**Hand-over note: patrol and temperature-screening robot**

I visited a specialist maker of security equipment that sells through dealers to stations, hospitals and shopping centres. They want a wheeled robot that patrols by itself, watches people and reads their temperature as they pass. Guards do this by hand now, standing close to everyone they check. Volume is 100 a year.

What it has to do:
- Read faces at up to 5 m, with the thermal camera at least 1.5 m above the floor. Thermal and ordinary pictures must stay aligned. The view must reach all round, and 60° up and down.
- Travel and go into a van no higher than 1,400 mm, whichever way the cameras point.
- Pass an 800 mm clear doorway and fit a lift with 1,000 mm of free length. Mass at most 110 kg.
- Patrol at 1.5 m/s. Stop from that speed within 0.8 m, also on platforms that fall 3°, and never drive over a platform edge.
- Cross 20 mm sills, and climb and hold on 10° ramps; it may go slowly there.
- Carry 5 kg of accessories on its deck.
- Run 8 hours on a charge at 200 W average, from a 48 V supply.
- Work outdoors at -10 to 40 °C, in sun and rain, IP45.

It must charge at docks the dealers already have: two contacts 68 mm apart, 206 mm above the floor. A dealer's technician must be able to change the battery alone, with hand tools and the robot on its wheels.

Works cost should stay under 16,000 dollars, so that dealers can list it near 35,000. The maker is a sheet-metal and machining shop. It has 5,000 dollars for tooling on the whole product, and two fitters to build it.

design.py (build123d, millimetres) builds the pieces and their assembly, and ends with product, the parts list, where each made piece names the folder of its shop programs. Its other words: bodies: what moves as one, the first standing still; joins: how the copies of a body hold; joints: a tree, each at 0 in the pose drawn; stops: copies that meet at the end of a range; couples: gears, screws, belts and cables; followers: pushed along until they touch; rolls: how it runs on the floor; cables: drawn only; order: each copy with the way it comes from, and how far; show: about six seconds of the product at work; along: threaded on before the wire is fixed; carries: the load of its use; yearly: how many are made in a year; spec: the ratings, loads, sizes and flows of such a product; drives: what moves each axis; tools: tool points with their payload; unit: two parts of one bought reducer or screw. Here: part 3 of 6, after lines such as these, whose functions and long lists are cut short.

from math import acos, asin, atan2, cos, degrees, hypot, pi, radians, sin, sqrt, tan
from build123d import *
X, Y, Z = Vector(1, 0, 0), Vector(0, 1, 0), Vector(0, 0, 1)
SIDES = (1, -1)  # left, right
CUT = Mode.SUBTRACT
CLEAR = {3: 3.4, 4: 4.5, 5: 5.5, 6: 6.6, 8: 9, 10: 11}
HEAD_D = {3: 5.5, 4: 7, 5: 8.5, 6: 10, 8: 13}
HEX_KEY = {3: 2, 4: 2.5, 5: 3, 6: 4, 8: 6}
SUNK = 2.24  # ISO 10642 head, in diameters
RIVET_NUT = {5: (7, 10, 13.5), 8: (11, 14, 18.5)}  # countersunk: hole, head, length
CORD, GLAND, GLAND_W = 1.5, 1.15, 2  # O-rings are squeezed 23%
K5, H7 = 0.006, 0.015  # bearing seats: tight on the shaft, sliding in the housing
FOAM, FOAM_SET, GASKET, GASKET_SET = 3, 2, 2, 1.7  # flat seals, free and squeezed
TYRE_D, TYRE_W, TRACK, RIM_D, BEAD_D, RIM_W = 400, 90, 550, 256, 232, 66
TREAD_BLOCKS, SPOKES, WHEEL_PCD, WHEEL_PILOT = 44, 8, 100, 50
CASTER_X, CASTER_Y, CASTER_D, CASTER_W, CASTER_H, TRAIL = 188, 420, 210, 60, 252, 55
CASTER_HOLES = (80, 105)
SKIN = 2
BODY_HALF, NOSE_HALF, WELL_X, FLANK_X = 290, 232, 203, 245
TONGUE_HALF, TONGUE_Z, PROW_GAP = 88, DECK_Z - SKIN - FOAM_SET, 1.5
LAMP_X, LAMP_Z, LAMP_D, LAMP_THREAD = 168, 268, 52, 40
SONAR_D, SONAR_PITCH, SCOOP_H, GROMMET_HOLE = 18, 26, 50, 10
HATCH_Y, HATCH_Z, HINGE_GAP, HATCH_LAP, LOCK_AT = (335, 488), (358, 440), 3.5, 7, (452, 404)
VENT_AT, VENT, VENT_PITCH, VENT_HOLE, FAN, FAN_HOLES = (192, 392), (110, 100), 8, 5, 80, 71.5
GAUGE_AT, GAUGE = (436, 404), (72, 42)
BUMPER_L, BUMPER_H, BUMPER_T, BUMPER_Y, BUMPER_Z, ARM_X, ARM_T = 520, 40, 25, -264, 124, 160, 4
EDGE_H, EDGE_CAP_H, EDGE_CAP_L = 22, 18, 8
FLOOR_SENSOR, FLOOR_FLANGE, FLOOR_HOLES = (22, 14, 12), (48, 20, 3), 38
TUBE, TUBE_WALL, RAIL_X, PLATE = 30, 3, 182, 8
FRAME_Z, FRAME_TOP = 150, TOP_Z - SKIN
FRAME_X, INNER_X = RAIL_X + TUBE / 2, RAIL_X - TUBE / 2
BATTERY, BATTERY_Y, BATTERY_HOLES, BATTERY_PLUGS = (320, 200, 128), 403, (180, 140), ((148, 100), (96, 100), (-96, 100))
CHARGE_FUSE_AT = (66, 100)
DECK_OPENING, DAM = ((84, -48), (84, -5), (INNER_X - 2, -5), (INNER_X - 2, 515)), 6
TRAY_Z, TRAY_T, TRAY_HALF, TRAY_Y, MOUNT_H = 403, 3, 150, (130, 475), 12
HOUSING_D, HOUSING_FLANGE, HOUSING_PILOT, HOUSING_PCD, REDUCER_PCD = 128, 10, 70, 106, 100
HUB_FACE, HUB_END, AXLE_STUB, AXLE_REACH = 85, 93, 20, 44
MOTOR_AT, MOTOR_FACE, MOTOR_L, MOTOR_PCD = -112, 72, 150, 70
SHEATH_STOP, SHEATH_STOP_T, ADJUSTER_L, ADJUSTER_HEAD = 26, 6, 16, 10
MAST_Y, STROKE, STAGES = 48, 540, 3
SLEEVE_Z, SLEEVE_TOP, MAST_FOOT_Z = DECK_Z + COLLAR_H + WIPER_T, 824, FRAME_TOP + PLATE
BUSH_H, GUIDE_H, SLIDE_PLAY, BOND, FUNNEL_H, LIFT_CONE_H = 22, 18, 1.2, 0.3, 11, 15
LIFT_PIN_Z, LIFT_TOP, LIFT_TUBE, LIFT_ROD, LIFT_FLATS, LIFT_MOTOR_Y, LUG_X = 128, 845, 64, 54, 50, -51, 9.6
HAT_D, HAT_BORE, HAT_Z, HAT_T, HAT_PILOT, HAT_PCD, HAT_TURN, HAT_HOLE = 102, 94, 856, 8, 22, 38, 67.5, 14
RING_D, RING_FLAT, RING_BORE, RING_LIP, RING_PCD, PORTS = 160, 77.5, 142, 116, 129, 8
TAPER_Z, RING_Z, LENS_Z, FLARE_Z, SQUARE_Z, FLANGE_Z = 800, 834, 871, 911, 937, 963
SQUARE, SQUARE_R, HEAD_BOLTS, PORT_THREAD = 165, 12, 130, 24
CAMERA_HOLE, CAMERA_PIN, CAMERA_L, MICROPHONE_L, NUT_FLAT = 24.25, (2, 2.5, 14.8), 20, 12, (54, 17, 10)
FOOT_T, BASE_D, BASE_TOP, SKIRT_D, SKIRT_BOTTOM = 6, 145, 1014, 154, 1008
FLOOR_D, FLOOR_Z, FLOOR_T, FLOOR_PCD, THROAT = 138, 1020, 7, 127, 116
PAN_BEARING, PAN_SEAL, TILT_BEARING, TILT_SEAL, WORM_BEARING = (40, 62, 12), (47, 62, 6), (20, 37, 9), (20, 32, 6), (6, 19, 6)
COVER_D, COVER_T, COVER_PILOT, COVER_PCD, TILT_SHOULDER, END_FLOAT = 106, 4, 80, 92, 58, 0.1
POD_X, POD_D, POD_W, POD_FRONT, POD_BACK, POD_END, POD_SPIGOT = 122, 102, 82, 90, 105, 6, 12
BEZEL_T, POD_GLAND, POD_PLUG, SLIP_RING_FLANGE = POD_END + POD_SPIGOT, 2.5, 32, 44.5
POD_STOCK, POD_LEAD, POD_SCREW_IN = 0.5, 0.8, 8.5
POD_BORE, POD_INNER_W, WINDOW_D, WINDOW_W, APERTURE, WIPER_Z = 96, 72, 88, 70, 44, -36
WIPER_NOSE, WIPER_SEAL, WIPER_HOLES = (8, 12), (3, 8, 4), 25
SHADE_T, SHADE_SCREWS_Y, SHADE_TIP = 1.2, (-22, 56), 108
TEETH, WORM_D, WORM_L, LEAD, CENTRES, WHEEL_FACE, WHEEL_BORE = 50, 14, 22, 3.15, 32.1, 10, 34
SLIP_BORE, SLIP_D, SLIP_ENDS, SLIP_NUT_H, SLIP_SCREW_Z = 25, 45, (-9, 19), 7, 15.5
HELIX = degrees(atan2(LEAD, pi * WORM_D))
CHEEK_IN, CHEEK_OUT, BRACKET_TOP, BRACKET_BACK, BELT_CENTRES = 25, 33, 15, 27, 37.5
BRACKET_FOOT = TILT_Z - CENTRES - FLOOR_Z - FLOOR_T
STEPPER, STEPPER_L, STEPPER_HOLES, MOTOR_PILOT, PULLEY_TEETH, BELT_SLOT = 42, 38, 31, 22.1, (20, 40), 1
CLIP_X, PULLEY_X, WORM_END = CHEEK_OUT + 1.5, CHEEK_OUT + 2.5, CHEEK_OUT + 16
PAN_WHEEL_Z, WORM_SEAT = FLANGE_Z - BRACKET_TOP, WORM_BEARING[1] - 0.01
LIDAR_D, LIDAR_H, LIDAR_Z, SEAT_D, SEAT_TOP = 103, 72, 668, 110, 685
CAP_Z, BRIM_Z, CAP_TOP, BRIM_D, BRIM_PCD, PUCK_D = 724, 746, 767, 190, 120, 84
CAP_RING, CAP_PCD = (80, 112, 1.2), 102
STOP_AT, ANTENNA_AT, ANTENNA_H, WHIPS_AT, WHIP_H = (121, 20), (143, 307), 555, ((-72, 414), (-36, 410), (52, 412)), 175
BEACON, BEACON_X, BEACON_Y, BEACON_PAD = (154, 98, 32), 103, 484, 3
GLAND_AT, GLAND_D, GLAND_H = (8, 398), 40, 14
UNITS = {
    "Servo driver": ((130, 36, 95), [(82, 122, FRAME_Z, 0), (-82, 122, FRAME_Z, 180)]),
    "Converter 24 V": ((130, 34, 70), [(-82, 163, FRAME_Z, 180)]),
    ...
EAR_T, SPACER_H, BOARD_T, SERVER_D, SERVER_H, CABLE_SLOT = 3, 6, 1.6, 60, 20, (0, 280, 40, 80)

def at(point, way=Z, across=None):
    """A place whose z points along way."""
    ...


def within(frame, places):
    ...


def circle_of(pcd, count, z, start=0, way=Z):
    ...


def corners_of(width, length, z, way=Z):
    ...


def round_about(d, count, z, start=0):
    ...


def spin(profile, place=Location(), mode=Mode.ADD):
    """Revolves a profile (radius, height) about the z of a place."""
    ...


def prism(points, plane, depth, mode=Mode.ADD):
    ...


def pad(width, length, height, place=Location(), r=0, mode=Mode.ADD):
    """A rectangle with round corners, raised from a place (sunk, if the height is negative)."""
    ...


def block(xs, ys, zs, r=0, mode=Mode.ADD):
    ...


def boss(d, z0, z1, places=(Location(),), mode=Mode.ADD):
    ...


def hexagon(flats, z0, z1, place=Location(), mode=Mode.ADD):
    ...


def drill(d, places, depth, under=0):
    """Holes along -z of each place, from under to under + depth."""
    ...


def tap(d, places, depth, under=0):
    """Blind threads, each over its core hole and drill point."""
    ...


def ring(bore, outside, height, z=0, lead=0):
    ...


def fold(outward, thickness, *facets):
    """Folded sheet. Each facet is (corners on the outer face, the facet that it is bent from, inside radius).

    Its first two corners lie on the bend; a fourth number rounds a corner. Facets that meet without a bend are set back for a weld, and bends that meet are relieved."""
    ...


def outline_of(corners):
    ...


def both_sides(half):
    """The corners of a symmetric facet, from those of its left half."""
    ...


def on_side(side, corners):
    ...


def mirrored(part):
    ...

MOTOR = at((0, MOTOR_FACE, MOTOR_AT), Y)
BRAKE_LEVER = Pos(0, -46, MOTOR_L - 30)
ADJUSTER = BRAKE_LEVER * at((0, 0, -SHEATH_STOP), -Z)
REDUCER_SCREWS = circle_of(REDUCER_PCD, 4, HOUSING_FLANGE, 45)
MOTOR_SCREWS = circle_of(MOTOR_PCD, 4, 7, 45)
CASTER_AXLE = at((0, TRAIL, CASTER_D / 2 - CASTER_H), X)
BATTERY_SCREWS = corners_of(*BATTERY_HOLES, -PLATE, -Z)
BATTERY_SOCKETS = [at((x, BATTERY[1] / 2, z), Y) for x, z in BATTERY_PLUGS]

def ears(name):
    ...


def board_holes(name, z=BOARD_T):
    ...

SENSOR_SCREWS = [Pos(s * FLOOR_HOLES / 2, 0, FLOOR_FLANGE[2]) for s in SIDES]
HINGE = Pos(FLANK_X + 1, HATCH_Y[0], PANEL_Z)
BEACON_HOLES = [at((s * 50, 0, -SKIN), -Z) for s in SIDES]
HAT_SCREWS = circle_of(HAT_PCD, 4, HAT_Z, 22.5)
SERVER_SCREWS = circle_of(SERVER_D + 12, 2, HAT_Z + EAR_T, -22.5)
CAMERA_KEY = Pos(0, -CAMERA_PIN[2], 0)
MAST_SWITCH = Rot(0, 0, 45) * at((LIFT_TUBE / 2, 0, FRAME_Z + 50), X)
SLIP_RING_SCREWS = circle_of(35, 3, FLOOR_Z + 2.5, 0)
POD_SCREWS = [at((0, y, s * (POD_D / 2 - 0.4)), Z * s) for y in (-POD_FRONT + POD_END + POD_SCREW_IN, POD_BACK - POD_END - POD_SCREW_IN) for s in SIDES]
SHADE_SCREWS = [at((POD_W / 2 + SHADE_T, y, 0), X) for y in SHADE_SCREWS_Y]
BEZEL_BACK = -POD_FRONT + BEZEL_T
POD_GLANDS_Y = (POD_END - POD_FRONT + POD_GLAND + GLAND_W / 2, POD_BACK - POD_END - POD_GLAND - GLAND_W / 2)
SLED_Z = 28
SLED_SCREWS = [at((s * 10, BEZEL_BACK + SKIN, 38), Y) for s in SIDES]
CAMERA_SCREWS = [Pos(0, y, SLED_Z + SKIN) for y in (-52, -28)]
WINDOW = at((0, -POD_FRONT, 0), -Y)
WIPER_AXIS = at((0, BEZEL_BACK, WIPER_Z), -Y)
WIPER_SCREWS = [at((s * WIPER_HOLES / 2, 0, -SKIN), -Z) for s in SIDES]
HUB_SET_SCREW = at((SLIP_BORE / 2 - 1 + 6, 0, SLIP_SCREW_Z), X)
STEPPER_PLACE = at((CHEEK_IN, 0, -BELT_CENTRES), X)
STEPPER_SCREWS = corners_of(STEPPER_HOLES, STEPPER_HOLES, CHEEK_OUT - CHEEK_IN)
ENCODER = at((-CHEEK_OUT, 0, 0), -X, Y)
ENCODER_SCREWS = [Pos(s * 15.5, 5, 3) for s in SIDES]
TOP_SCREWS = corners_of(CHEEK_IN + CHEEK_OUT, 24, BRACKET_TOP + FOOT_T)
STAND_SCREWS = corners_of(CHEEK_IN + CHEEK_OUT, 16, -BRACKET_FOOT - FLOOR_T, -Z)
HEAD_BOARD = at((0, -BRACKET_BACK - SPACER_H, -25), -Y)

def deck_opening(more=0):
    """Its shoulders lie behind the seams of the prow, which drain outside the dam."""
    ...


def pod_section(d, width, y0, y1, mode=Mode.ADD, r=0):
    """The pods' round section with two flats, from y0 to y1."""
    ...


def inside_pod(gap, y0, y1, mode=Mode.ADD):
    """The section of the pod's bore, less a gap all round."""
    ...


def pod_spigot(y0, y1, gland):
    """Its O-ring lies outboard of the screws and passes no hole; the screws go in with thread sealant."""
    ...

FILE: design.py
def make_pod_bezel():
    """One reamed bore takes the wiper motor's nose and the shaft's lip seal; two screws set the motor's angle. In the thermal pod the mask covers that bore."""
    with BuildPart() as bezel:
        pod_section(POD_D, POD_W, -POD_FRONT, POD_END - POD_FRONT)
        chamfer(bezel.faces().sort_by(Axis.Y)[0].edges(), 2)
        pod_spigot(POD_END - POD_FRONT, BEZEL_BACK, POD_GLANDS_Y[0])
        chamfer(bezel.faces().sort_by(Axis.Y)[-1].edges(), 0.5)
        pod_section(WINDOW_D + 0.6, WINDOW_W + 0.6, -POD_FRONT, 2 - POD_FRONT, CUT)
        drill(APERTURE - 4, [WINDOW], BEZEL_T)
        drill(WIPER_NOSE[0], [WIPER_AXIS * Pos(0, 0, BEZEL_T)], BEZEL_T)
        tap(3, within(WIPER_AXIS, WIPER_SCREWS), 7, SKIN)
        tap(3, POD_SCREWS[:2], 4, 3)
        tap(3, SLED_SCREWS, 7, SKIN)
    return bezel.part


def make_pod_back():
    with BuildPart() as back:
        pod_section(POD_D, POD_W, POD_BACK - POD_END, POD_BACK)
        chamfer(back.faces().sort_by(Axis.Y)[-1].edges(), 3)
        pod_spigot(POD_BACK - BEZEL_T, POD_BACK - POD_END, POD_GLANDS_Y[1])
        chamfer(back.faces().sort_by(Axis.Y)[0].edges(), 0.5)
        pod_section(POD_BORE - 16, POD_INNER_W - 8, POD_BACK - BEZEL_T, POD_BACK - 4, CUT, 8)
        tap(3, POD_SCREWS[2:], 4, 3)
    return back.part


def make_camera_sled():
    with BuildPart() as sled:
        fold(-Z, SKIN, (both_sides([(16, BEZEL_BACK, SLED_Z), (16, -20, SLED_Z, 4)]), None), ([(16, BEZEL_BACK, SLED_Z), (-16, BEZEL_BACK, SLED_Z), (-16, BEZEL_BACK, 44, 4), (16, BEZEL_BACK, 44, 4)], 0))
        drill(CLEAR[3], SLED_SCREWS + CAMERA_SCREWS, SKIN)
    return sled.part


def make_thermal_mask():
    with BuildPart() as mask:
        pod_section(WINDOW_D, WINDOW_W, -POD_FRONT, 2 - POD_FRONT)
        drill(APERTURE + 0.6, [WINDOW], 2)
    return mask.part


def make_left_sunshade():
    """A flat leg on the pod's outer side, a crease, and a rolled top that runs out to a peak."""
    t, crease, roll, leg, flat, heel = SHADE_T, 28, 47, (-27, 30), 3, 70
    x, way = POD_W / 2, Vector(cos(radians(crease)), 0, sin(radians(crease)))
    pivot = Vector(x - t, 0, leg[1])
    start = pivot + way * t
    onward = Vector(-way.Z, 0, way.X)
    centre = start + onward * flat - way * roll

    def across(point, out, front):
        return outline_of([point + Y * front, point + Y * POD_BACK, point + out * t + Y * POD_BACK, point + out * t + Y * front])

    with BuildPart() as shade:
        prism([(POD_BACK, leg[0], -2), (POD_BACK, leg[1]), (-heel, leg[1]), (10 - heel, leg[0], -3)], Plane.YZ.offset(x), t)
        revolve(across(pivot + X * t, X, -heel), Axis(pivot, -Y), crease)
        extrude(across(start, way, -heel), flat, dir=onward)
        revolve(across(centre + way * roll, way, -SHADE_TIP - 1), Axis(centre, -Y), 176 - 2 * crease)
        peak = []
        for k in range(-1, 14):
            turn = radians(crease + (180 - 2 * crease) * k / 12)
            out, front = Vector(cos(turn), 0, sin(turn)), -SHADE_TIP + (SHADE_TIP - heel) * (k / 6 - 1) ** 2
            peak.append(outline_of([centre + out * r + Y * y for r, y in ((roll - 3, front), (roll + 4, front), (roll + 4, -130), (roll - 3, -130))]).outer_wire())
        add(Solid.make_loft(peak).cut(Solid.make_box(100, 220, 100, Plane((-50, 0.01 - heel, -20)))), mode=CUT)
        drill(CLEAR[3], SHADE_SCREWS, t)
    return shade.part


def make_right_sunshade():
    return mirrored(make_left_sunshade())


# ---------------------------------------------------------------- worm drive

def make_worm_bracket():
    """Takes a NEMA 17 motor in slots that set the belt's tension; it hangs by its top in pan and stands on its foot in tilt."""
    half = STEPPER / 2
    with BuildPart() as bracket:
        block((-CHEEK_OUT, CHEEK_OUT), (-BRACKET_BACK, half), (-BRACKET_FOOT, BRACKET_TOP))
        block((-CHEEK_IN, CHEEK_IN), (-half - 1, half), (-BRACKET_FOOT, BRACKET_TOP), mode=CUT)
        block((-CHEEK_OUT, 0), (-half - 1, half), (-BELT_CENTRES - half - 0.5, -BELT_CENTRES + half + 0.5), mode=CUT)
        drill(WORM_SEAT, [at((CHEEK_OUT, 0, 0), X)], 2 * CHEEK_OUT)
        for d, place in [(MOTOR_PILOT, Pos(0, 0, CHEEK_OUT - CHEEK_IN)), *((CLEAR[3], screw) for screw in STEPPER_SCREWS)]:
            pad(d, d + BELT_SLOT, CHEEK_IN - CHEEK_OUT, STEPPER_PLACE * place, d / 2, CUT)
        drill(3, within(ENCODER, ENCODER_SCREWS), CHEEK_OUT - CHEEK_IN, 3)
        drill(3, within(HEAD_BOARD, board_holes("Head board", -SPACER_H)), 6)
        tap(4, TOP_SCREWS, 7, FOOT_T)
        tap(4, STAND_SCREWS, 6.5, FLOOR_T)
    return bracket.part


def worm_blank():
    """A clip outside each flanged bearing takes the thrust."""
    journal, shoulder = (WORM_BEARING[0] + K5) / 2, CHEEK_OUT - 4.5
    half = [(WORM_D / 2 + 1, WORM_L / 2, 1), (4.5, WORM_L / 2), (4.5, shoulder), (journal, shoulder), (journal, CLIP_X), (2.5, CLIP_X), (2.5, CLIP_X + 0.75), (journal, CLIP_X + 0.75)]
    with BuildPart() as blank:
        spin([(0, -CLIP_X - 3.5), (journal, -CLIP_X - 3.5, 0.3), *[(p[0], -p[1], *p[2:]) for p in half[::-1]], *half, (journal, WORM_END, 0.3), (1.15, WORM_END), (0, WORM_END - 2)])
    return blank.part


WORM_ROOT = WORM_D / 2 - 1.25
WORM_TIP = LEAD / 2 - 2.5 * tan(radians(20))


def make_worm():
    """Single start, right hand, module 1."""
    flank = 3 * tan(radians(20))
    groove = outline_of([(WORM_ROOT, 0, -WORM_TIP / 2), (WORM_ROOT + 3, 0, -WORM_TIP / 2 - flank), (WORM_ROOT + 3, 0, WORM_TIP / 2 + flank), (WORM_ROOT, 0, WORM_TIP / 2)])
    turn = Solid.sweep(groove, Edge.make_helix(LEAD, LEAD, WORM_D / 2), is_frenet=True)
    with BuildPart() as worm:
        add(worm_blank())
        for k in range(-5, 4):
            add(turn.moved(Pos(0, 0, (k + 0.5) * LEAD)), mode=CUT)
    return worm.part


WHEEL_PITCH_R = TEETH / 2 / cos(radians(HELIX))
BACKLASH = 0.1


def wheel_blank():
    """It turns on the slip hub, between the linings."""
    half, bore = WHEEL_FACE / 2, WHEEL_BORE / 2
    with BuildPart() as blank:
        spin([(bore, -half, 0.5), (WHEEL_PITCH_R + 1, -half), (WHEEL_PITCH_R + 1, half), (bore, half, 0.5)])
    return blank.part


def make_worm_wheel():
    pressure, r = radians(20), WHEEL_PITCH_R

    def flank(radius, side):
        lean = acos(r * cos(pressure) / radius)
        turn = side * (pi / TEETH / 2 + BACKLASH / 2 / r + tan(lean) - lean - tan(pressure) + pressure)
        return Vector(-radius * cos(turn), radius * sin(turn))

    radii = (r - 1.25, r - 0.1, r + 1.2)
    left, right = ([flank(radius, side) for radius in radii] for side in SIDES)
    gap = Wire([Edge.make_three_point_arc(*left), Edge.make_line(left[2], right[2]), Edge.make_three_point_arc(*right), Edge.make_line(right[0], left[0])])
    reach = WHEEL_FACE / 2 + 0.5
    space = Solid.make_loft([gap.moved(Pos(0, 0, s * reach) * Rot(0, 0, s * degrees(reach * tan(radians(HELIX)) / r))) for s in SIDES], ruled=True)
    with BuildPart() as wheel:
        add(wheel_blank())
        with PolarLocations(0, TEETH):
            add(space, mode=CUT)
    return wheel.part

def make_slip_hub():
    """With its lining. Set to 10 N m, it lets a hand turn the axis and keeps the mesh under 400 N."""
    bore, seat, (low, high) = SLIP_BORE / 2, WHEEL_BORE / 2 - 0.025, SLIP_ENDS
    with BuildPart() as hub:
        spin([(bore, low, 0.5), (SLIP_D / 2, low, 0.5), (SLIP_D / 2, -WHEEL_FACE / 2), (seat, -WHEEL_FACE / 2), (seat, WHEEL_FACE / 2), (WHEEL_BORE / 2 - 0.5, WHEEL_FACE / 2), (WHEEL_BORE / 2 - 0.5, high, 0.5), (bore, high, 0.5)])
        drill(4, [HUB_SET_SCREW], 7)
    return hub.part


def make_slip_nut():
    """With its lining, thrust ring and disc spring, as they lie when set: 720 N on linings of mean radius 20 and friction 0.35."""
    bore, r = WHEEL_BORE / 2 - 0.5, SLIP_D / 2
    with BuildPart() as nut:
        spin([(bore, 0), (r, 0), (r, 2), (r - 3, 2), (r - 3, 2.4), (r, 2.2), (r, 3), (r - 3, 3.2), (r - 1, 3.2), (r - 1, SLIP_NUT_H, 0.5), (bore, SLIP_NUT_H)])
        for place in round_about(SLIP_D - 5, 4, SLIP_NUT_H - 1):
            pad(4, 4, 3, place, mode=CUT)
    return nut.part


# ---------------------------------------------------------------- standard parts

def make_screw(standard):
    """A screw by its name, such as ISO4762 M4x12."""
    kind, size = standard.split()
    d, length = (int(v) for v in size[1:].split("x"))
    r, tip = d / 2, min(0.12 * d, 0.6)
    with BuildPart() as screw:
        if kind == "ISO4762":
            spin([(0, -length), (r, -length, tip), (r, 0), (HEAD_D[d] / 2, 0), (HEAD_D[d] / 2, d, d / 10), (0, d)])
            hexagon(0.8 * d, 0.45 * d, d, mode=CUT)
        elif kind == "ISO7380":
            spin([(0, -length), (r, -length, tip), (r, 0), (0.95 * d, 0), (0.95 * d, 0.08 * d), (0.75 * d, 0.36 * d), (0.4 * d, 0.55 * d), (0, 0.55 * d)])
            hexagon(HEX_KEY[d], 0.2 * d, d, mode=CUT)
        elif kind == "ISO10642":
            spin([(0, -length), (r, -length, tip), (r, r - SUNK * r), (SUNK * r, 0), (0, 0)])
            hexagon(HEX_KEY[d], -0.44 * d, 0, mode=CUT)
        elif kind == "ISO4026":
            spin([(0, -length), (r, -length, tip), (r, 0), (0, 0)])
            hexagon(r, -0.6 * d, 0, mode=CUT)
        else:
            spin([(0, -length), (r, -length, tip), (r, 0), (0, 0)])
            hexagon({8: 13, 10: 16}[d], 0, {8: 5.3, 10: 6.4}[d])
    return screw.part


def make_nut(d, flats, height, collar=0):
    with BuildPart() as nut:
        hexagon(flats, 0, height)
        if collar:
            boss(0.92 * flats, height, height + collar)
        drill(d, [Pos(0, 0, height + collar)], height + collar)
    return nut.part


def make_ring(bore, outside, height, lead=0):
    with BuildPart() as washer:
        ring(bore, outside, height, lead=lead)
    return washer.part


def make_pin(d, length):
    with BuildPart() as pin:
        spin([(0, 0), (d / 2, 0, d / 10), (d / 2, length, d / 10), (0, length)])
    return pin.part


def make_inner_ring(bore, outside, width):
    return make_ring(bore, bore + 0.32 * (outside - bore), width)


def make_outer_ring(bore, outside, width, flange=0):
    """With its balls and seals."""
    with BuildPart() as race:
        inner, land = bore / 2 + 0.16 * (outside - bore) + 0.03, outside / 2 - 0.16 * (outside - bore)
        rim = [(outside / 2, width - 1.5), (flange / 2, width - 1.5), (flange / 2, width)] if flange else [(outside / 2, width, 0.3)]
        spin([(inner, 0.3), (land, 0.3), (land, 0), (outside / 2, 0, 0.3), *rim, (land, width), (land, width - 0.3), (inner, width - 0.3)])
    return race.part


def make_lip_seal(bore, outside, width):
    """Its rubber case is 0.2 over the bore that it is pressed into."""
    with BuildPart() as seal:
        spin([(outside / 2 + 0.1, 0.6, 0.3), (outside / 2 + 0.1, width), (bore / 2 + 1, width), (bore / 2, 2.6), (bore / 2, 1.8), (bore / 2 + 2, 1.8), (bore / 2 + 2.2, width - 1.2), (outside / 2 - 1.5, width - 1.2), (outside / 2 - 1.5, 0.6)])
    return seal.part


def make_key(width, height, length):
    with BuildPart() as key:
        pad(width, length, height, r=width / 2)
    return key.part


def make_clinch_nut():
    with BuildPart() as nut:
        spin([(2, -0.9), (2.7, -0.9), (2.7, 0), (3.95, 0), (3.95, 2), (2, 2)])
    return nut.part


def make_rivet_nut(d):
    """Setting swells it behind the wall; it is drawn straight."""
    hole, head, length = RIVET_NUT[d]
    with BuildPart() as nut:
        spin([(d / 2, 0), (head / 2, 0), (hole / 2, (hole - head) / 2), (hole / 2, -length, 0.4), (d / 2, -length)])
    return nut.part


def make_cover_o_ring():
    with BuildPart() as seal:
        Torus((COVER_PILOT - 2.5 + CORD) / 2, CORD / 2)
    return seal.part


def make_pod_o_ring():
    """A round ring, as it lies in the spigot's groove."""
    with BuildPart() as core:
        inside_pod(GLAND - CORD / 2, -1, 0)
    path = core.faces().sort_by(Axis.Y)[-1].outer_wire()
    with BuildPart() as seal:
        with BuildSketch(Plane(path @ 0, z_dir=path % 0)):
            Circle(CORD / 2)
        sweep(path=path)
    return seal.part


def make_pod_plug():
    r, wall = POD_PLUG / 2 + 0.35, (POD_W - POD_INNER_W) / 2 + POD_STOCK
    with BuildPart() as plug:
        spin([(0, 0), (r, 0), (r, -wall, 1), (r - 3, -wall), (r - 3, -2), (0, -2)])
    return plug.part


def make_grommet(wall):
    """Its face lies on z = 0, and its groove takes a wall."""
    r = GROMMET_HOLE / 2
    with BuildPart() as grommet:
        spin([(2, 1.5, 0.4), (r + 1.5, 1.5, 0.5), (r + 1.5, 0), (r, 0), (r, -wall), (r + 1, -wall), (r - 0.5, -wall - 2), (2, -wall - 2, 0.4)])
    return grommet.part


def make_slot_grommet():
    """Lines the tray's slot for the leads."""
    with BuildPart() as grommet:
        for more, z, height in ((3, 0, 1.5), (0, 0, -TRAY_T), (2, -TRAY_T, -1.5)):
            pad(CABLE_SLOT[2] + more, CABLE_SLOT[3] + more, height, Pos(0, 0, z), 6 + more / 2)
        pad(CABLE_SLOT[2] - 5, CABLE_SLOT[3] - 5, -TRAY_T - 3, Pos(0, 0, 1.5), 3.5, CUT)
    return grommet.part


def make_lead_bush():
    """Closes on a coiled lead as it is pushed home, and carries its weight."""
    r = HAT_HOLE / 2 + 0.2
    with BuildPart() as bush:
        spin([(2.5, 1.5, 0.4), (r + 1.3, 1.5, 0.5), (r + 1.3, 0), (r, 0), (r, -HAT_T, 1), (2.5, -HAT_T, 0.4)])
    return bush.part


def make_e_clip():
    with BuildPart() as clip:
        ring(5, 11, 0.7)
        block((-2.05, 2.05), (0, 6), (0, 0.7), mode=CUT)
    return clip.part


def make_rubber_mount():
    with BuildPart() as mount:
        spin([(0, -8), (2.5, -8), (2.5, 0), (8, 0), (8, MOUNT_H), (2.5, MOUNT_H), (2.5, MOUNT_H - 7), (0, MOUNT_H - 7)])
    return mount.part


def make_collar_post():
    """A hexagon spacer: its stud holds the collar, and its foot stands on the mast plate."""
    with BuildPart() as post:
        spin([(0, -10), (2, -10, 0.5), (2, 0), (0, 0)])
        hexagon(7, 0, TONGUE_Z - SKIN - MAST_FOOT_Z)
    return post.part


def make_breather():
    with BuildPart() as breather:
        spin([(0, -6), (2, -6, 0.4), (2, 0), (3.5, 0), (3.5, 1.5, 0.6), (1, 1.5), (1, 0.5), (0, 0.5)])
    return breather.part


def make_home_switch():
    """It looks up a pocket of the pan base, at the magnet in the head's floor."""
    with BuildPart() as switch:
        spin([(0, -44), (4, -44, 0.5), (4, 12), (2.5, 12), (2.5, 16), (0, 16)])
    return switch.part


# ---------------------------------------------------------------- bought wheels and drives

def tread(radius, half, count, depth):
    """Staggered notches in both shoulders."""
    for s in SIDES:
        notch = outline_of([(radius - 3.2 * depth, -2.5, s * (half + 2)), (radius + 2, -2.5, s * (half + 2)), (radius + 2, -2.5, s * half * 0.14), (radius - depth, -2.5, s * half * 0.14), (radius - 1.8 * depth, -2.5, s * half * 0.8)])
        with PolarLocations(0.001, count, (1 + s) * 90 / count):
            add(Solid.extrude(notch, Y * 5), mode=CUT)


def make_tyre():
    r, w, bead, rim, seat = TYRE_D / 2, TYRE_W / 2, BEAD_D / 2, RIM_D / 2, RIM_W / 2 - 4
    half = [(r, 5), (r - 4.5, 5), (r - 4.5, 8.5), (r - 0.4, 8.5), (r - 3, 21), (r - 7, 21), (r - 8, 24.5), (r - 4, 24.5), (r - 11, w - 7, -8), (r - 40, w + 1.5, -70), (rim + 6, w - 8, -8), (rim, seat + 2), (rim, seat), (bead, seat),
            (bead, seat - 7), (rim + 4, seat - 5), (r - 42, w - 6), (r - 18, w - 17)]
    with BuildPart() as tyre:
        spin(half + [(p[0], -p[1], *p[2:]) for p in half[::-1]])
        tread(r, w, TREAD_BLOCKS, 4.2)
        for radius, side in ((r - 24, w - 3.3), (rim + 15, w - 5.2)):
            with Locations((0, 0, side), (0, 0, -side)):
                Torus(radius, 1.5)
    return tyre.part


def make_rim():
    """A cast rim with eight swept spokes."""
    bead, lip, w, face = BEAD_D / 2, RIM_D / 2, RIM_W / 2, FRAME_X + HUB_FACE + SKIN - TRACK / 2
    with BuildPart() as rim:
        spin([(bead, w - 4), (lip, w - 4), (lip, w, -1.5), (bead + 2, w), (bead - 4, w - 5), (bead - 4, -w), (lip, -w, -1.5), (lip, 4 - w), (bead, 4 - w)])
        spin([(WHEEL_PILOT / 2, face, 1), (32, face), (32, w - 4, 2), (WHEEL_PILOT / 2, w - 4)])
        for place in circle_of(WHEEL_PCD - 14, 4, face, 22.5):
            pad(34, 20, 8, place, 10)
        with BuildSketch(Plane.XY.offset(face + 9)):
            with BuildLine() as edge:
                ThreePointArc((29, -3), (62, 0.5), (94, -3.5))
                Polyline((94, -3.5), (113.5, -11), (113.5, 9), (96, 5))
                ThreePointArc((96, 5), (62, 6), (29, 3))
                Line((29, 3), (29, -3))
            with PolarLocations(0.001, SPOKES):
                add(Face(edge.wire()))
        extrude(amount=w - 4 - face - 9)
        drill(CLEAR[10], circle_of(WHEEL_PCD, 4, face + 8, 22.5), 8)
    return rim.part


def make_hub_cap():
    r, seat = WHEEL_PILOT / 2, RIM_W / 2 - 4
    with BuildPart() as cap:
        spin([(r - 2, seat - 8), (r, seat - 8, 0.8), (r, seat), (30, seat), (29, seat + 15, -6), (0, seat + 19), (0, seat + 16), (r - 2, seat + 12)])
    return cap.part


def make_caster_plate():
    with BuildPart() as plate:
        pad(CASTER_HOLES[0] + 24, CASTER_HOLES[1] + 28, -4, r=10)
        spin([(0, -4), (39, -4), (39, -13), (8, -13), (8, -21), (20, -21), (20, -26), (0, -26)])
        drill(CLEAR[8], corners_of(*CASTER_HOLES, 0), 4)
    return plate.part


def make_caster_fork():
    axle, gap = CASTER_D / 2 - CASTER_H, CASTER_W / 2 + 4
    with BuildPart() as fork:
        pad(2 * gap + 8, 84, -7.8, Pos(0, 0, -13.1), 16)
        drill(16.1, [Pos(0, 0, -13)], 8)
        for x in (gap, -gap - 4):
            prism([(-26, -20), (26, -20), (TRAIL + 22, axle + 6, -18), (TRAIL + 8, axle - 20, -12), (TRAIL - 20, axle - 14, -12)], Plane.YZ.offset(x), 4)
        boss(14, -gap, gap, [CASTER_AXLE])
        for s in SIDES:
            hexagon(19, gap + 4, gap + 11, at(CASTER_AXLE.position, X * s))
    return fork.part


def make_caster_hub():
    w = CASTER_W / 2
    half = [(7.04, w + 3.8), (19, w + 3.8, 1), (19, 7), (48, 7), (52, w - 6), (60, w - 3), (60, w - 6), (55, w - 8)]
    with BuildPart() as hub:
        spin(half + [(p[0], -p[1], *p[2:]) for p in half[::-1]])
        for place in circle_of(70, 4, 0, 45):
            hexagon(13, -13, 13, place)
    return hub.part


def make_caster_tyre():
    r, w = CASTER_D / 2, CASTER_W / 2
    half = [(r, 2), (r - 3, 2), (r - 3, 4.5), (r - 0.3, 4.5), (r - 4, w - 3, -8), (r - 24, w + 1, -30), (60, w - 6), (55, w - 8)]
    with BuildPart() as tyre:
        spin(half + [(p[0], -p[1], *p[2:]) for p in half[::-1]])
        tread(r, w, 28, 3.4)
    return tyre.part


def make_reducer_case():
    """Right-angle planetary reducer, 90 mm flange, with a keyed hollow output."""
    with BuildPart() as case:
        pad(90, 90, -14, Pos(0, 0, -PLATE), 8)
        boss(HOUSING_PILOT - 0.04, -PLATE, 3 - PLATE)
        boss(80, -PLATE - 14, MOTOR_AT + 40)
        pad(80, 80, 80, Pos(0, 0, MOTOR_AT - 40), 6)
        pad(60, 60, 40 - MOTOR_FACE, MOTOR, 6)
        drill(36.1, [Pos(0, 0, 3 - PLATE)], 3 - PLATE - MOTOR_AT - 11)
        drill(24.1, [MOTOR], MOTOR_FACE + 10)
        boss(44, -40, -30, mode=CUT)
        boss(44, MOTOR_AT + 12, MOTOR_AT + 14, mode=CUT)
        boss(30.2, -24, -14, [MOTOR], CUT)
        drill(50.04, [MOTOR], 4)
        drill(6, REDUCER_SCREWS, 14, HOUSING_FLANGE + PLATE)
        drill(4, within(MOTOR, MOTOR_SCREWS), 12, 7)
    return case.part


def make_reducer_output():
    with BuildPart() as output:
        spin([(0, MOTOR_AT + 12.1), (18, MOTOR_AT + 12.1), (18, -39.9), (21.9, -39.9), (21.9, -30.1), (18, -30.1), (18, 2.5 - PLATE), (AXLE_STUB / 2, 2.5 - PLATE, 0.5), (AXLE_STUB / 2, -AXLE_REACH - 2), (0, -AXLE_REACH - 2)])
        block((-3, 3), (0, 12.8), (-AXLE_REACH - 2, 0), mode=CUT)
    return output.part


def make_reducer_input():
    with BuildPart() as quill:
        spin([(0, -MOTOR_FACE - 9.9), (12, -MOTOR_FACE - 9.9), (12, -23.9), (15, -23.9), (15, -14.1), (12, -14.1), (12, -4.5), (7, -4.5, 0.5), (7, -32), (0, -32)])
        block((-2.5, 2.5), (0, 9.3), (-32, 0), mode=CUT)
    return quill.part


def make_servo_stator():
    """60 mm frame, 50 mm pilot, four holes on 70; the encoder and the brake, with its release lever and a lug that stops the cable's sheath, are at the back."""
    with BuildPart() as stator:
        pad(60, 60, 7, r=5)
        boss(50, -3, 0)
        prism([(30 * i, 30 * j, 17) for i, j in ((1, 1), (-1, 1), (-1, -1), (1, -1))], Plane.XY.offset(7), MOTOR_L - 27)
        boss(56, MOTOR_L - 20, MOTOR_L)
        drill(CLEAR[4], MOTOR_SCREWS, 7)
        boss(14.1, -3, 12, mode=CUT)
        boss(28.2, 12, 85, mode=CUT)
        boss(14, 0, 8, [Pos(s * 13, 0, MOTOR_L) for s in SIDES])
        pad(10, 40, 4, BRAKE_LEVER * Pos(0, 15, -4), 5)
        drill(2, [BRAKE_LEVER], 4)
        pad(14, 44, SHEATH_STOP_T, BRAKE_LEVER * Pos(0, 14, -SHEATH_STOP), 7)
        drill(6, [ADJUSTER], SHEATH_STOP_T)
    return stator.part


def make_cable_adjuster():
    """A hollow M6 screw: the sheath ends in its head, and the wire runs on to the lever."""
    top = ADJUSTER_L / 2 + ADJUSTER_HEAD
    with BuildPart() as adjuster:
        spin([(0, -ADJUSTER_L / 2), (3, -ADJUSTER_L / 2, 0.5), (3, ADJUSTER_L / 2), (0, ADJUSTER_L / 2)])
        hexagon(8, ADJUSTER_L / 2, top)
        drill(2.2, [Pos(0, 0, top)], ADJUSTER_L + ADJUSTER_HEAD)
        drill(5.2, [Pos(0, 0, top)], ADJUSTER_HEAD - 3)
    return adjuster.part


def make_servo_rotor():
    with BuildPart() as rotor:
        spin([(0, -30), (7, -30, 0.5), (7, 12.1), (14, 12.1), (14, 84.9), (0, 84.9)])
        pad(5, 20, 5, at((0, 4, -17), Y), 2.5)
    return rotor.part


GEARBOX_Z = (FRAME_Z + FOAM_SET, FRAME_Z + TUBE + 2)
LIFT_COLLAR_Z = (GEARBOX_Z[1] + 2, GEARBOX_Z[1] + 22)


def column_section(play, z0, z1, mode=Mode.ADD):
    """The moving tube's round section with two flats, which keep it from turning."""
    with BuildSketch(Plane.XY.offset(z0)) as sketch:
        Circle((LIFT_ROD + play) / 2)
        Rectangle(LIFT_FLATS + play, LIFT_TUBE, mode=Mode.INTERSECT)
    extrude(sketch.sketch, z1 - z0, mode=mode)


def make_lift_case():
    """Lifting column with a parallel motor, a gearbox below and an eye for its foot. Raised, its tubes overlap 121 on preloaded pads.

    Its end cap tapers to the moving tube, so the coiled leads slide over it."""
    r, tip, flat, root = LIFT_TUBE / 2, LIFT_ROD / 2 + 0.5, LIFT_FLATS / 2 + 0.5, LIFT_TOP - LIFT_CONE_H
    with BuildPart() as case:
        block((-30, 30), (LIFT_MOTOR_Y - 19, 21), GEARBOX_Z, 12)
        spin([(0, GEARBOX_Z[1]), (r, GEARBOX_Z[1]), (r, root), (tip, LIFT_TOP), (0, LIFT_TOP)], Rot(0, 0, 90))
        for s in SIDES:
            prism(on_side(s, [(flat, LIFT_TOP), (r + 1, LIFT_TOP), (r + 1, root)]), Plane.XZ.offset(-r), LIFT_TUBE, CUT)
        boss(34, GEARBOX_Z[1], FRAME_Z + 140, [Pos(0, LIFT_MOTOR_Y, 0)])
        prism([(-11, GEARBOX_Z[0]), (11, GEARBOX_Z[0]), (11, LIFT_PIN_Z - 11, -8), (-11, LIFT_PIN_Z - 11, -8)], Plane.YZ.offset(-9), 18)
        drill(8.1, [at((9, 0, LIFT_PIN_Z), X)], 18)
        boss(LIFT_ROD + 4.06, LIFT_COLLAR_Z[0], LIFT_COLLAR_Z[1] + STROKE, mode=CUT)
        column_section(0.06, LIFT_COLLAR_Z[1] + STROKE, LIFT_TOP, CUT)
    return case.part


def make_lift_rod():
    """The column's moving tube. Its nut only pushes, so the mast comes down by its own weight and stops on whatever lies under it."""
    top = HAT_Z - HAT_T
    with BuildPart() as rod:
        boss(LIFT_ROD + 4, *LIFT_COLLAR_Z)
        column_section(0, LIFT_COLLAR_Z[1], top)
        spin([(0, top), (HAT_PILOT / 2 - 0.02, top), (HAT_PILOT / 2 - 0.02, top + 5, 0.8), (0, top + 5)])
        boss(LIFT_FLATS - 5, LIFT_COLLAR_Z[0], top - 16, mode=CUT)
        drill(5, HAT_SCREWS, 12, HAT_T)
    return rod.part


def make_mast_switch():
    """Strapped round the column, it senses the magnet in the moving tube's collar while the mast is down."""
    with BuildPart() as switch:
        ring(LIFT_TUBE, LIFT_TUBE + 1.6, 12, MAST_SWITCH.position.Z - 6)
        pad(14, 26, 12, MAST_SWITCH * Pos(0, 0, 0.2), 2)
    return switch.part


def make_lug_seal():
    """Shuts the belly's slot round the column's eye."""
    with BuildPart() as seal:
        block((-28, 28), (-26, 22), (FRAME_Z, FRAME_Z + FOAM), 4)
        block((-9, 9), (-11, 11), (FRAME_Z, FRAME_Z + FOAM), mode=CUT)
    return seal.part


def make_stepper_stator():
    """NEMA 17."""
    with BuildPart() as stator:
        prism([(STEPPER / 2 * i, STEPPER / 2 * j, 4) for i, j in ((1, 1), (-1, 1), (-1, -1), (1, -1))], Plane.XY, -STEPPER_L)
        boss(22, 0, 2)
        boss(5.06, -6, 2, mode=CUT)
        boss(20.2, -STEPPER_L + 6, -6, mode=CUT)
        drill(3, STEPPER_SCREWS, 5, CHEEK_OUT - CHEEK_IN)
    return stator.part


def make_stepper_rotor():
    with BuildPart() as rotor:
        spin([(0, 6.1 - STEPPER_L), (10, 6.1 - STEPPER_L), (10, -6.1), (2.5, -6.1), (2.5, 24, 0.3), (0, 24)])
    return rotor.part


def pulley_r(teeth):
    return teeth / pi - 0.25


PULLEY_SET_SCREWS = [at((bore / 2 + 5, 0, 3), X) for bore in (5, 6)]


def make_pulley(k):
    """GT2, for a belt 6 wide."""
    r, bore = pulley_r(PULLEY_TEETH[k]), (5, 6)[k] / 2
    with BuildPart() as pulley:
        spin([(bore, 0), (8.5, 0), (8.5, 5.5), (r + 1.8, 5.5), (r + 1.8, 6.3), (r, 6.3), (r, 13.3), (r + 1.8, 13.3), (r + 1.8, 14.1), (bore, 14.1)])
        boss(1.1, 6.3, 13.3, circle_of(2 * r - 0.3, PULLEY_TEETH[k], 0), CUT)
        drill(3, [PULLEY_SET_SCREWS[k] * Pos(0, 0, 1)], 6.5)
    return pulley.part


def make_belt():
    small, large = (pulley_r(teeth) for teeth in PULLEY_TEETH)
    lean = (large - small) / BELT_CENTRES
    way = Vector(-lean, (1 - lean ** 2) ** 0.5)
    with BuildPart() as belt:
        for more, mode in ((0.9, Mode.ADD), (0, CUT)):
            with BuildSketch(Plane((PULLEY_X + 6.8, 0, 0), x_dir=Z, z_dir=X)):
                a, b = way * (large + more), way * (small + more) - X * BELT_CENTRES
                with BuildLine():
                    ThreePointArc(a, (large + more, 0), (a.X, -a.Y))
                    Line((a.X, -a.Y), (b.X, -b.Y))
                    ThreePointArc((b.X, -b.Y), (-BELT_CENTRES - small - more, 0), b)
                    Line(b, a)
                make_face()
            extrude(amount=6, mode=mode)
    return belt.part


def make_encoder():
    with BuildPart() as encoder:
        pad(26, 24, 12, r=5)
        pad(38, 9, 3, Pos(0, 5, 0), 4)
        boss(22.6, 0, 9, mode=CUT)
        drill(CLEAR[3], ENCODER_SCREWS, 12, -9)
        drill(6, ENCODER_SCREWS, 9, -9)
    return encoder.part


def make_slip_ring_body():
    with BuildPart() as body:
        spin([(0, 2.5), (SLIP_RING_FLANGE / 2, 2.5), (SLIP_RING_FLANGE / 2, 0), (11, 0), (11, -28), (3.95, -28), (3.95, -22), (6.1, -22), (6.1, -3), (0, -3)], Pos(0, 0, FLOOR_Z))
        drill(CLEAR[3], SLIP_RING_SCREWS, 2.5)
    return body.part


def make_slip_ring_rotor():
    with BuildPart() as rotor:
        spin([(0, -3.1), (6, -3.1), (6, -21.9), (3.9, -21.9), (3.9, -35), (0, -35)], Pos(0, 0, FLOOR_Z))
    return rotor.part


def make_wiper_motor():
    """A gear motor of 16 mm with a plain nose and a flange for two screws."""
    nose, reach = WIPER_NOSE[0] / 2 - 0.02, WIPER_NOSE[1]
    with BuildPart() as motor:
        pad(WIPER_HOLES + 8, 14, -SKIN, r=7)
        drill(WIPER_NOSE[0], [Location()], SKIN)
        spin([(0, -42), (8, -42), (8, 0), (nose, 0), (nose, reach, 0.3), (1.53, reach), (1.53, -5), (3.1, -5), (3.1, -12), (0, -12)])
        drill(CLEAR[3], WIPER_SCREWS, SKIN)
    return motor.part


def make_wiper_seal():
    """Fills the bore between the motor's nose and the glass; its rubber case is 0.2 over that bore."""
    shaft, case, width = WIPER_SEAL[0] / 2, WIPER_SEAL[1] / 2 + 0.1, WIPER_SEAL[2]
    with BuildPart() as seal:
        spin([(case, 0, 0.3), (case, width), (shaft + 0.4, width), (shaft, width - 0.6), (shaft, width - 1.4), (shaft + 1, 1.4), (shaft + 1, 0)])
    return seal.part


WIPER_HUB = (BEZEL_T + 2, BEZEL_T + 8)


def make_wiper_shaft():
    with BuildPart() as shaft:
        spin([(0, -11.9), (3, -11.9), (3, -5.1), (1.5, -5.1), (1.5, WIPER_HUB[1]), (0, WIPER_HUB[1])])
        block((-2, 2), (1, 2), WIPER_HUB, mode=CUT)
    return shaft.part


def make_wiper_arm():
    with BuildPart() as arm:
        boss(9, *WIPER_HUB)
        prism([(0, -3), (58, -2, -1), (58, 2, -1), (0, 3)], Plane.XY.offset(BEZEL_T + 4), 3)
        boss(3, *WIPER_HUB, mode=CUT)
        block((-1.5, 1.5), (1, 1.6), WIPER_HUB)
    return arm.part


def make_wiper_blade():
    """Its lip is drawn 0.2 into the glass that it presses on."""
    with BuildPart() as blade:
        prism([(-1.5, BEZEL_T + 4), (1.5, BEZEL_T + 4), (0.3, BEZEL_T - 0.2), (-0.3, BEZEL_T - 0.2)], Plane.YZ.offset(16), 41)
    return blade.part


# ---------------------------------------------------------------- bought sensors and electrical units

def make_zoom_camera():
    with BuildPart() as camera:
        block((-23, 23), (-66, -14), (-24, SLED_Z), 3)
        spin([(0, 0), (19, 0), (19, 20), (16, 20), (15, 17), (0, 19)], at((0, -66, 0), -Y))
        drill(3, CAMERA_SCREWS, 6, SKIN)
    return camera.part


def make_thermal_camera():
    with BuildPart() as camera:
        block((-20, 20), (-62, -18), (-20, SLED_Z), 3)
        spin([(0, 0), (17, 0), (17, 12), (19, 12), (19, 24), (15, 24), (14, 22), (0, 23)], at((0, -62, 0), -Y))
        drill(3, CAMERA_SCREWS, 6, SKIN)
    return camera.part


def make_zoom_window():
    with BuildPart() as window:
        pod_section(WINDOW_D - 1.4, WINDOW_W - 1.4, -POD_FRONT, 2 - POD_FRONT)
        drill(5, [at((0, -POD_FRONT, WIPER_Z), -Y)], 2)
    return window.part


def make_thermal_window():
    with BuildPart() as window:
        boss(APERTURE, -2, 0)
    return window.part


def make_ring_module(lens, length, keyed=False):
    """A sealed barrel with a black bezel, which has its own gasket."""
    r = PORT_THREAD / 2
    with BuildPart() as module:
        spin([(0, -length), (r, -length, 1), (r, 0), (17, 0), (17, 1.5, 0.7), (lens + 1.5, 1.5), (lens, -0.5), (lens * 0.6, 0.6), (0, 1.2)])
        if keyed:
            boss(CAMERA_PIN[0], -CAMERA_PIN[1], 0, [CAMERA_KEY])
    return module.part


def make_lidar():
    with BuildPart() as lidar:
        r = LIDAR_D / 2
        spin([(0, 0), (r, 0, 1), (r, 16), (r - 0.5, 16), (r - 0.5, 56), (r, 56), (r, LIDAR_H, -3), (0, LIDAR_H)])
        drill(6.35, [at((0, 0, 0), -Z)], 8)
        drill(4, circle_of(89, 2, 0, 0, -Z), 5)
    return lidar.part


def make_lidar_screw():
    with BuildPart() as screw:
        spin([(0, -12.7), (3.175, -12.7, 0.6), (3.175, 0), (4.75, 0), (4.75, 6.35, 0.5), (0, 6.35)])
        hexagon(4.76, 3, 7, mode=CUT)
    return screw.part


def make_satellite_antenna():
    shoulder, crown = 14 - CAP_RING[2], CAP_RING[0] / 2 - 0.2
    with BuildPart() as puck:
        spin([(0, 0), (PUCK_D / 2, 0), (PUCK_D / 2, shoulder), (crown, shoulder), (crown, 14.5, -1), (0, 14.5)])
    return puck.part


def make_video_server():
    """A socket faces each of the ring's eight ports."""
    with BuildPart() as server:
        spin([(0, 0), (SERVER_D / 2, 0), (SERVER_D / 2, SERVER_H, 1), (0, SERVER_H)], Pos(0, 0, HAT_Z))
        pad(SERVER_D + 22, 14, EAR_T, Rot(0, 0, -22.5) * Pos(0, 0, HAT_Z), 3)
        drill(CLEAR[4], SERVER_SCREWS, EAR_T)
        for place in round_about(SERVER_D - 2, PORTS, LENS_Z):
            pad(5, 9, 3, place)
    return server.part


def make_headlamp():
    r = LAMP_D / 2
    with BuildPart() as lamp:
        spin([(0, -30), (LAMP_THREAD / 2, -30, 1), (LAMP_THREAD / 2, 0), (r, 0), (r, 3, -1.5), (r - 3, 3), (r - 4, 1.5), (0, 1.5)])
        for place in circle_of(29, 7, 0) + [Location()]:
            spin([(0, 2.5), (2, 2), (2, 0.2), (5.6, 1.5), (5.6, 4), (0, 4)], place, CUT)
    return lamp.part


def make_sonar(reach=1.5):
    with BuildPart() as sonar:
        spin([(0, -18), (SONAR_D / 2, -18, 1), (SONAR_D / 2, 0), (11, 0), (11, reach, 0.8), (7.6, reach), (7.6, reach - 1), (7, reach - 1), (7, reach), (0, reach)])
    return sonar.part


def make_floor_sensor():
    """Its fan of beams lies along the flange."""
    length, width, depth = FLOOR_SENSOR
    with BuildPart() as sensor:
        pad(*FLOOR_FLANGE, r=5)
        pad(length, width, -depth, r=2)
        pad(length, width - 4, -0.5, Pos(0, 0, FLOOR_FLANGE[2]), 2, CUT)
        drill(CLEAR[4], SENSOR_SCREWS, FLOOR_FLANGE[2])
    return sensor.part


def make_nose_sonar():
    """Its transducer looks up through a scoop."""
    w = SONAR_D + 3
    with BuildPart() as sonar:
        pad(w, SCOOP_H - 2, -22, r=w / 2)
        pad(w + 3, SCOOP_H + 1, 0.8, r=w / 2 + 1.5)
        face = at((0, -15, -5.5), (0, 0.75, 0.66))
        with BuildPart(mode=CUT):
            boss(18, 0, 60, [face])
            pad(w - 2, SCOOP_H - 4, 40, Pos(0, 0, -20), w / 2 - 1, Mode.INTERSECT)
        boss(13, -1, 1, [face])
    return sonar.part


def make_beacon_base():
    length, width, _ = BEACON
    with BuildPart() as base:
        with BuildSketch(Plane.XY.offset(BEACON_PAD)):
            RectangleRounded(length, width, 12)
        with BuildSketch(Plane.XY.offset(20)):
            RectangleRounded(length - 12, width - 12, 9)
        loft()
        drill(4, BEACON_HOLES, 10, SKIN + BEACON_PAD)
    return base.part


def make_beacon_pad():
    with BuildPart() as mat:
        pad(BEACON[0] + 4, BEACON[1] + 4, BEACON_PAD, r=14)
        drill(CLEAR[4], BEACON_HOLES, SKIN + BEACON_PAD)
        drill(10, [Pos(0, 0, BEACON_PAD)], BEACON_PAD)
    return mat.part


def make_beacon_lens():
    length, width, height = BEACON
    with BuildPart() as lens:
        pad(length - 16, width - 16, height - 20, Pos(0, 0, 20), 8)
        fillet(lens.faces().sort_by(Axis.Z)[-1].edges(), 5)
        for k in range(-4, 5):
            pad(1.5, width - 30, -0.8, Pos(13 * k, 0, height), mode=CUT)
    return lens.part


def make_stop_body():
    """22 mm panel hole."""
    with BuildPart() as body:
        spin([(0, -42), (11, -42), (11, 0), (15, 0), (15, 9, 1), (0, 9)])
    return body.part


def make_stop_button():
    with BuildPart() as button:
        spin([(0, 9), (12, 9), (12, 15), (20, 15), (20, 26, -5), (0, 28)])
    return button.part


def make_antenna_foot():
    with BuildPart() as foot:
        spin([(0, -20), (8, -20), (8, 0), (19, 0), (19, 6, 1), (13, 6), (13, 16), (9, 20), (9, 52), (10.5, 52), (10.5, 70), (0, 70)])
    return foot.part


def make_rod_antenna():
    with BuildPart() as antenna:
        spin([(0, 70), (10, 70), (10, ANTENNA_H - 22), (11, ANTENNA_H - 22), (11, ANTENNA_H, -3), (0, ANTENNA_H)])
    return antenna.part


def make_aerial_gland():
    """Takes the leads of the three whips through the deck."""
    with BuildPart() as gland:
        spin([(4, -10), (8, -10), (8, 0), (GLAND_D / 2, 0), (GLAND_D / 2, 5, -2), (9, GLAND_H - 4), (8, GLAND_H), (4, GLAND_H)])
    return gland.part


def make_whip():
    with BuildPart() as whip:
        spin([(0, -12), (3, -12), (3, 0), (15, 0), (15, 6, -2), (5, 13), (3.5, 36), (1.2, 38), (1.2, 79), (4, 80), (4, 106), (1.2, 107), (1.2, WHIP_H - 8), (2, WHIP_H - 8), (2, WHIP_H), (0, WHIP_H)])
    return whip.part


def make_panel_part(front):
    """A switch, socket, button or knob for a 22 mm hole."""
    with BuildPart() as part:
        spin([(0, -32), (11, -32), (11, 0), (15, 0), (15, 6, 1), (0, 6)])
        if front == "lever":
            pad(7, 28, 14, Pos(0, 0, 6), 3)
        elif front == "socket":
            drill(15, [Pos(0, 0, 6)], 12)
        elif front == "button":
            boss(18, 6, 9)
        else:
            spin([(0, 6), (4, 6), (4, 22), (13, 26), (13, 32, -3), (0, 32)])
    return part.part


def make_gauge():
    with BuildPart() as gauge:
        pad(*GAUGE, 1.5, r=3)
        pad(GAUGE[0] - 4, GAUGE[1] - 4, -18, r=2)
        pad(GAUGE[0] - 8, GAUGE[1] - 8, -1, Pos(0, 0, 1.5), 1, CUT)
    return gauge.part


def make_hinge_leaf(moving):
    """A weld-on hinge: its leaves lie inside the wall and the hatch, and the knuckle shows between them."""
    s, half = (1 if moving else -1), (HATCH_Z[1] - HATCH_Z[0]) / 2 - 2
    with BuildPart() as leaf:
        block((-5, -3), (s * 3.2, s * 20), (-half, half))
        for z0, z1 in [(-13, 13)] if moving else [(-half, -13.2), (13.2, half)]:
            boss(5.6, z0, z1)
            block((-5, 0), (s * 1.2, s * 3.3), (z0, z1))
        boss(3.06 if moving else 3, -14, 14, mode=CUT if moving else Mode.ADD)
    return leaf.part


def make_lock_body():
    with BuildPart() as body:
        spin([(5.05, -6), (8, -6), (8, 0), (12, 0), (11, 3), (6.05, 3), (6.05, 0), (5.05, 0)])
    return body.part

def make_lock_plug():
    with BuildPart() as plug:
        spin([(0, 3), (6, 3), (6, 0.1), (5, 0.1), (5, -6.1), (0, -6.1)])
        pad(7, 7, -2, Pos(0, 0, -6.1))
        pad(1.5, 8, -2, Pos(0, 0, 3), mode=CUT)
        drill(4, [at((0, 0, -8.1), -Z)], 7)
    return plug.part


def make_lock_cam():
    """The ramps of its hump draw the hatch in on its seal."""
    with BuildPart() as cam:
        prism([(-8, -8, -4), (36, -8, -4), (36, 8, -4), (-8, 8, -4)], Plane.XY.offset(-8.1), 2)
        prism([(-6.5, -6.1), (6.5, -6.1), (1.5, -2 * SKIN), (-1.5, -2 * SKIN)], Plane.YZ.offset(27), 8)
        pad(7, 7, 2, Pos(0, 0, -8.1), mode=CUT)
    return cam.part


def make_hatch_seal():
    """Pushed on the frame's edge; the hatch squeezes its lip."""
    (y0, y1), (z0, z1), w = HATCH_Y, HATCH_Z, 4
    y0, y1, z0, z1 = y0 + 21, y1 - HATCH_LAP, z0 + HATCH_LAP, z1 - HATCH_LAP
    with BuildPart() as seal:
        prism([(y0, z0), (y1, z0, -3), (y1, z1, -3), (y0, z1), (y0, z1 - w), (y1 - w, z1 - w, -1), (y1 - w, z0 + w, -1), (y0, z0 + w)], Plane.YZ.offset(FLANK_X - 2 * SKIN), FOAM)
    return seal.part


def make_hinge_strip():
    """Stuck on the fixed leaf, it covers the knuckle's gap from behind."""
    with BuildPart() as strip:
        pad(40, HATCH_Z[1] - HATCH_Z[0] - 4, -GASKET, HINGE * at((-5, 0, 0), X))
    return strip.part


def make_speaker_mesh():
    with BuildPart() as mesh:
        pad(10 * VENT_PITCH, 5 * VENT_PITCH, 0.3, r=3)
    return mesh.part


def make_safety_edge():
    """It switches after 3 and gives 16 in all. It stands 4 proud of its caps, which are as soft as it is; its hollow is not drawn."""
    with BuildPart() as edge:
        prism([(0, -12), (EDGE_H, -10, -8), (EDGE_H, 10, -8), (0, 12)], Plane.XY.offset(EDGE_CAP_L), BUMPER_L - 2 * EDGE_CAP_L)
    return edge.part


def make_edge_cap():
    with BuildPart() as cap:
        prism([(0, -13), (EDGE_CAP_H, -11, -6), (EDGE_CAP_H, 11, -6), (0, 13)], Plane.XY, EDGE_CAP_L)
    return cap.part


def make_battery():
    """A steel case with four M6 in its base; on its back are a handle, three keyed plugs, for load, charger and data, and the cap of the charging port's fuse."""
    with BuildPart() as battery:
        pad(*BATTERY, r=6)
        for place in BATTERY_SOCKETS:
            pad(18, 14, 16, place, 3)
        boss(16, 0, 14, [at((CHARGE_FUSE_AT[0], BATTERY[1] / 2, CHARGE_FUSE_AT[1]), Y)])
        for length, reach, mode in ((130, 24, Mode.ADD), (110, 17, CUT)):
            pad(length, 16, reach, at((0, BATTERY[1] / 2, BATTERY[2] / 2), Y), mode=mode)
        drill(6, BATTERY_SCREWS, 10, PLATE)
    return battery.part


def make_rain_dam():
    """Keeps the water that creeps under the lid out of the deck's opening."""
    with BuildPart() as dam:
        extrude(deck_opening(DAM), DAM, dir=Z)
        extrude(deck_opening(), DAM, dir=Z, mode=CUT)
    return dam.part


def make_unit(name):
    """A case on two feet, with cooling ribs and two plugs on top. The relay has four plugs, and the fuse block its blade fuses."""
    length, width, height = UNITS[name][0]
    with BuildPart() as unit:
        pad(length, width, height, r=2)
        pad(length + 22, min(width - 6, 30), EAR_T, r=3)
        drill(CLEAR[4], ears(name), EAR_T)
        for end in SIDES + (0.5, -0.5) * (name == "Safety relay"):
            pad(12, min(width - 8, 60), 6, Pos(end * (length / 2 - 9), 0, height), 1)
        for x in [s * (4 + 8 * k) for k in range(int(length / 2 - 24) // 8) for s in SIDES]:
            if name == "Fuse block":
                pad(4, 11, 7, Pos(x, 0, height), 1)
            elif name != "Safety relay":
                pad(4, width, -4, Pos(x, 0, height), mode=CUT)
        if name == "Loudspeaker":
            spin([(0, -14), (8, -14), (30, 0), (0, 0)], at((0, -width / 2, height / 2 - 2), -Y), CUT)
    return unit.part
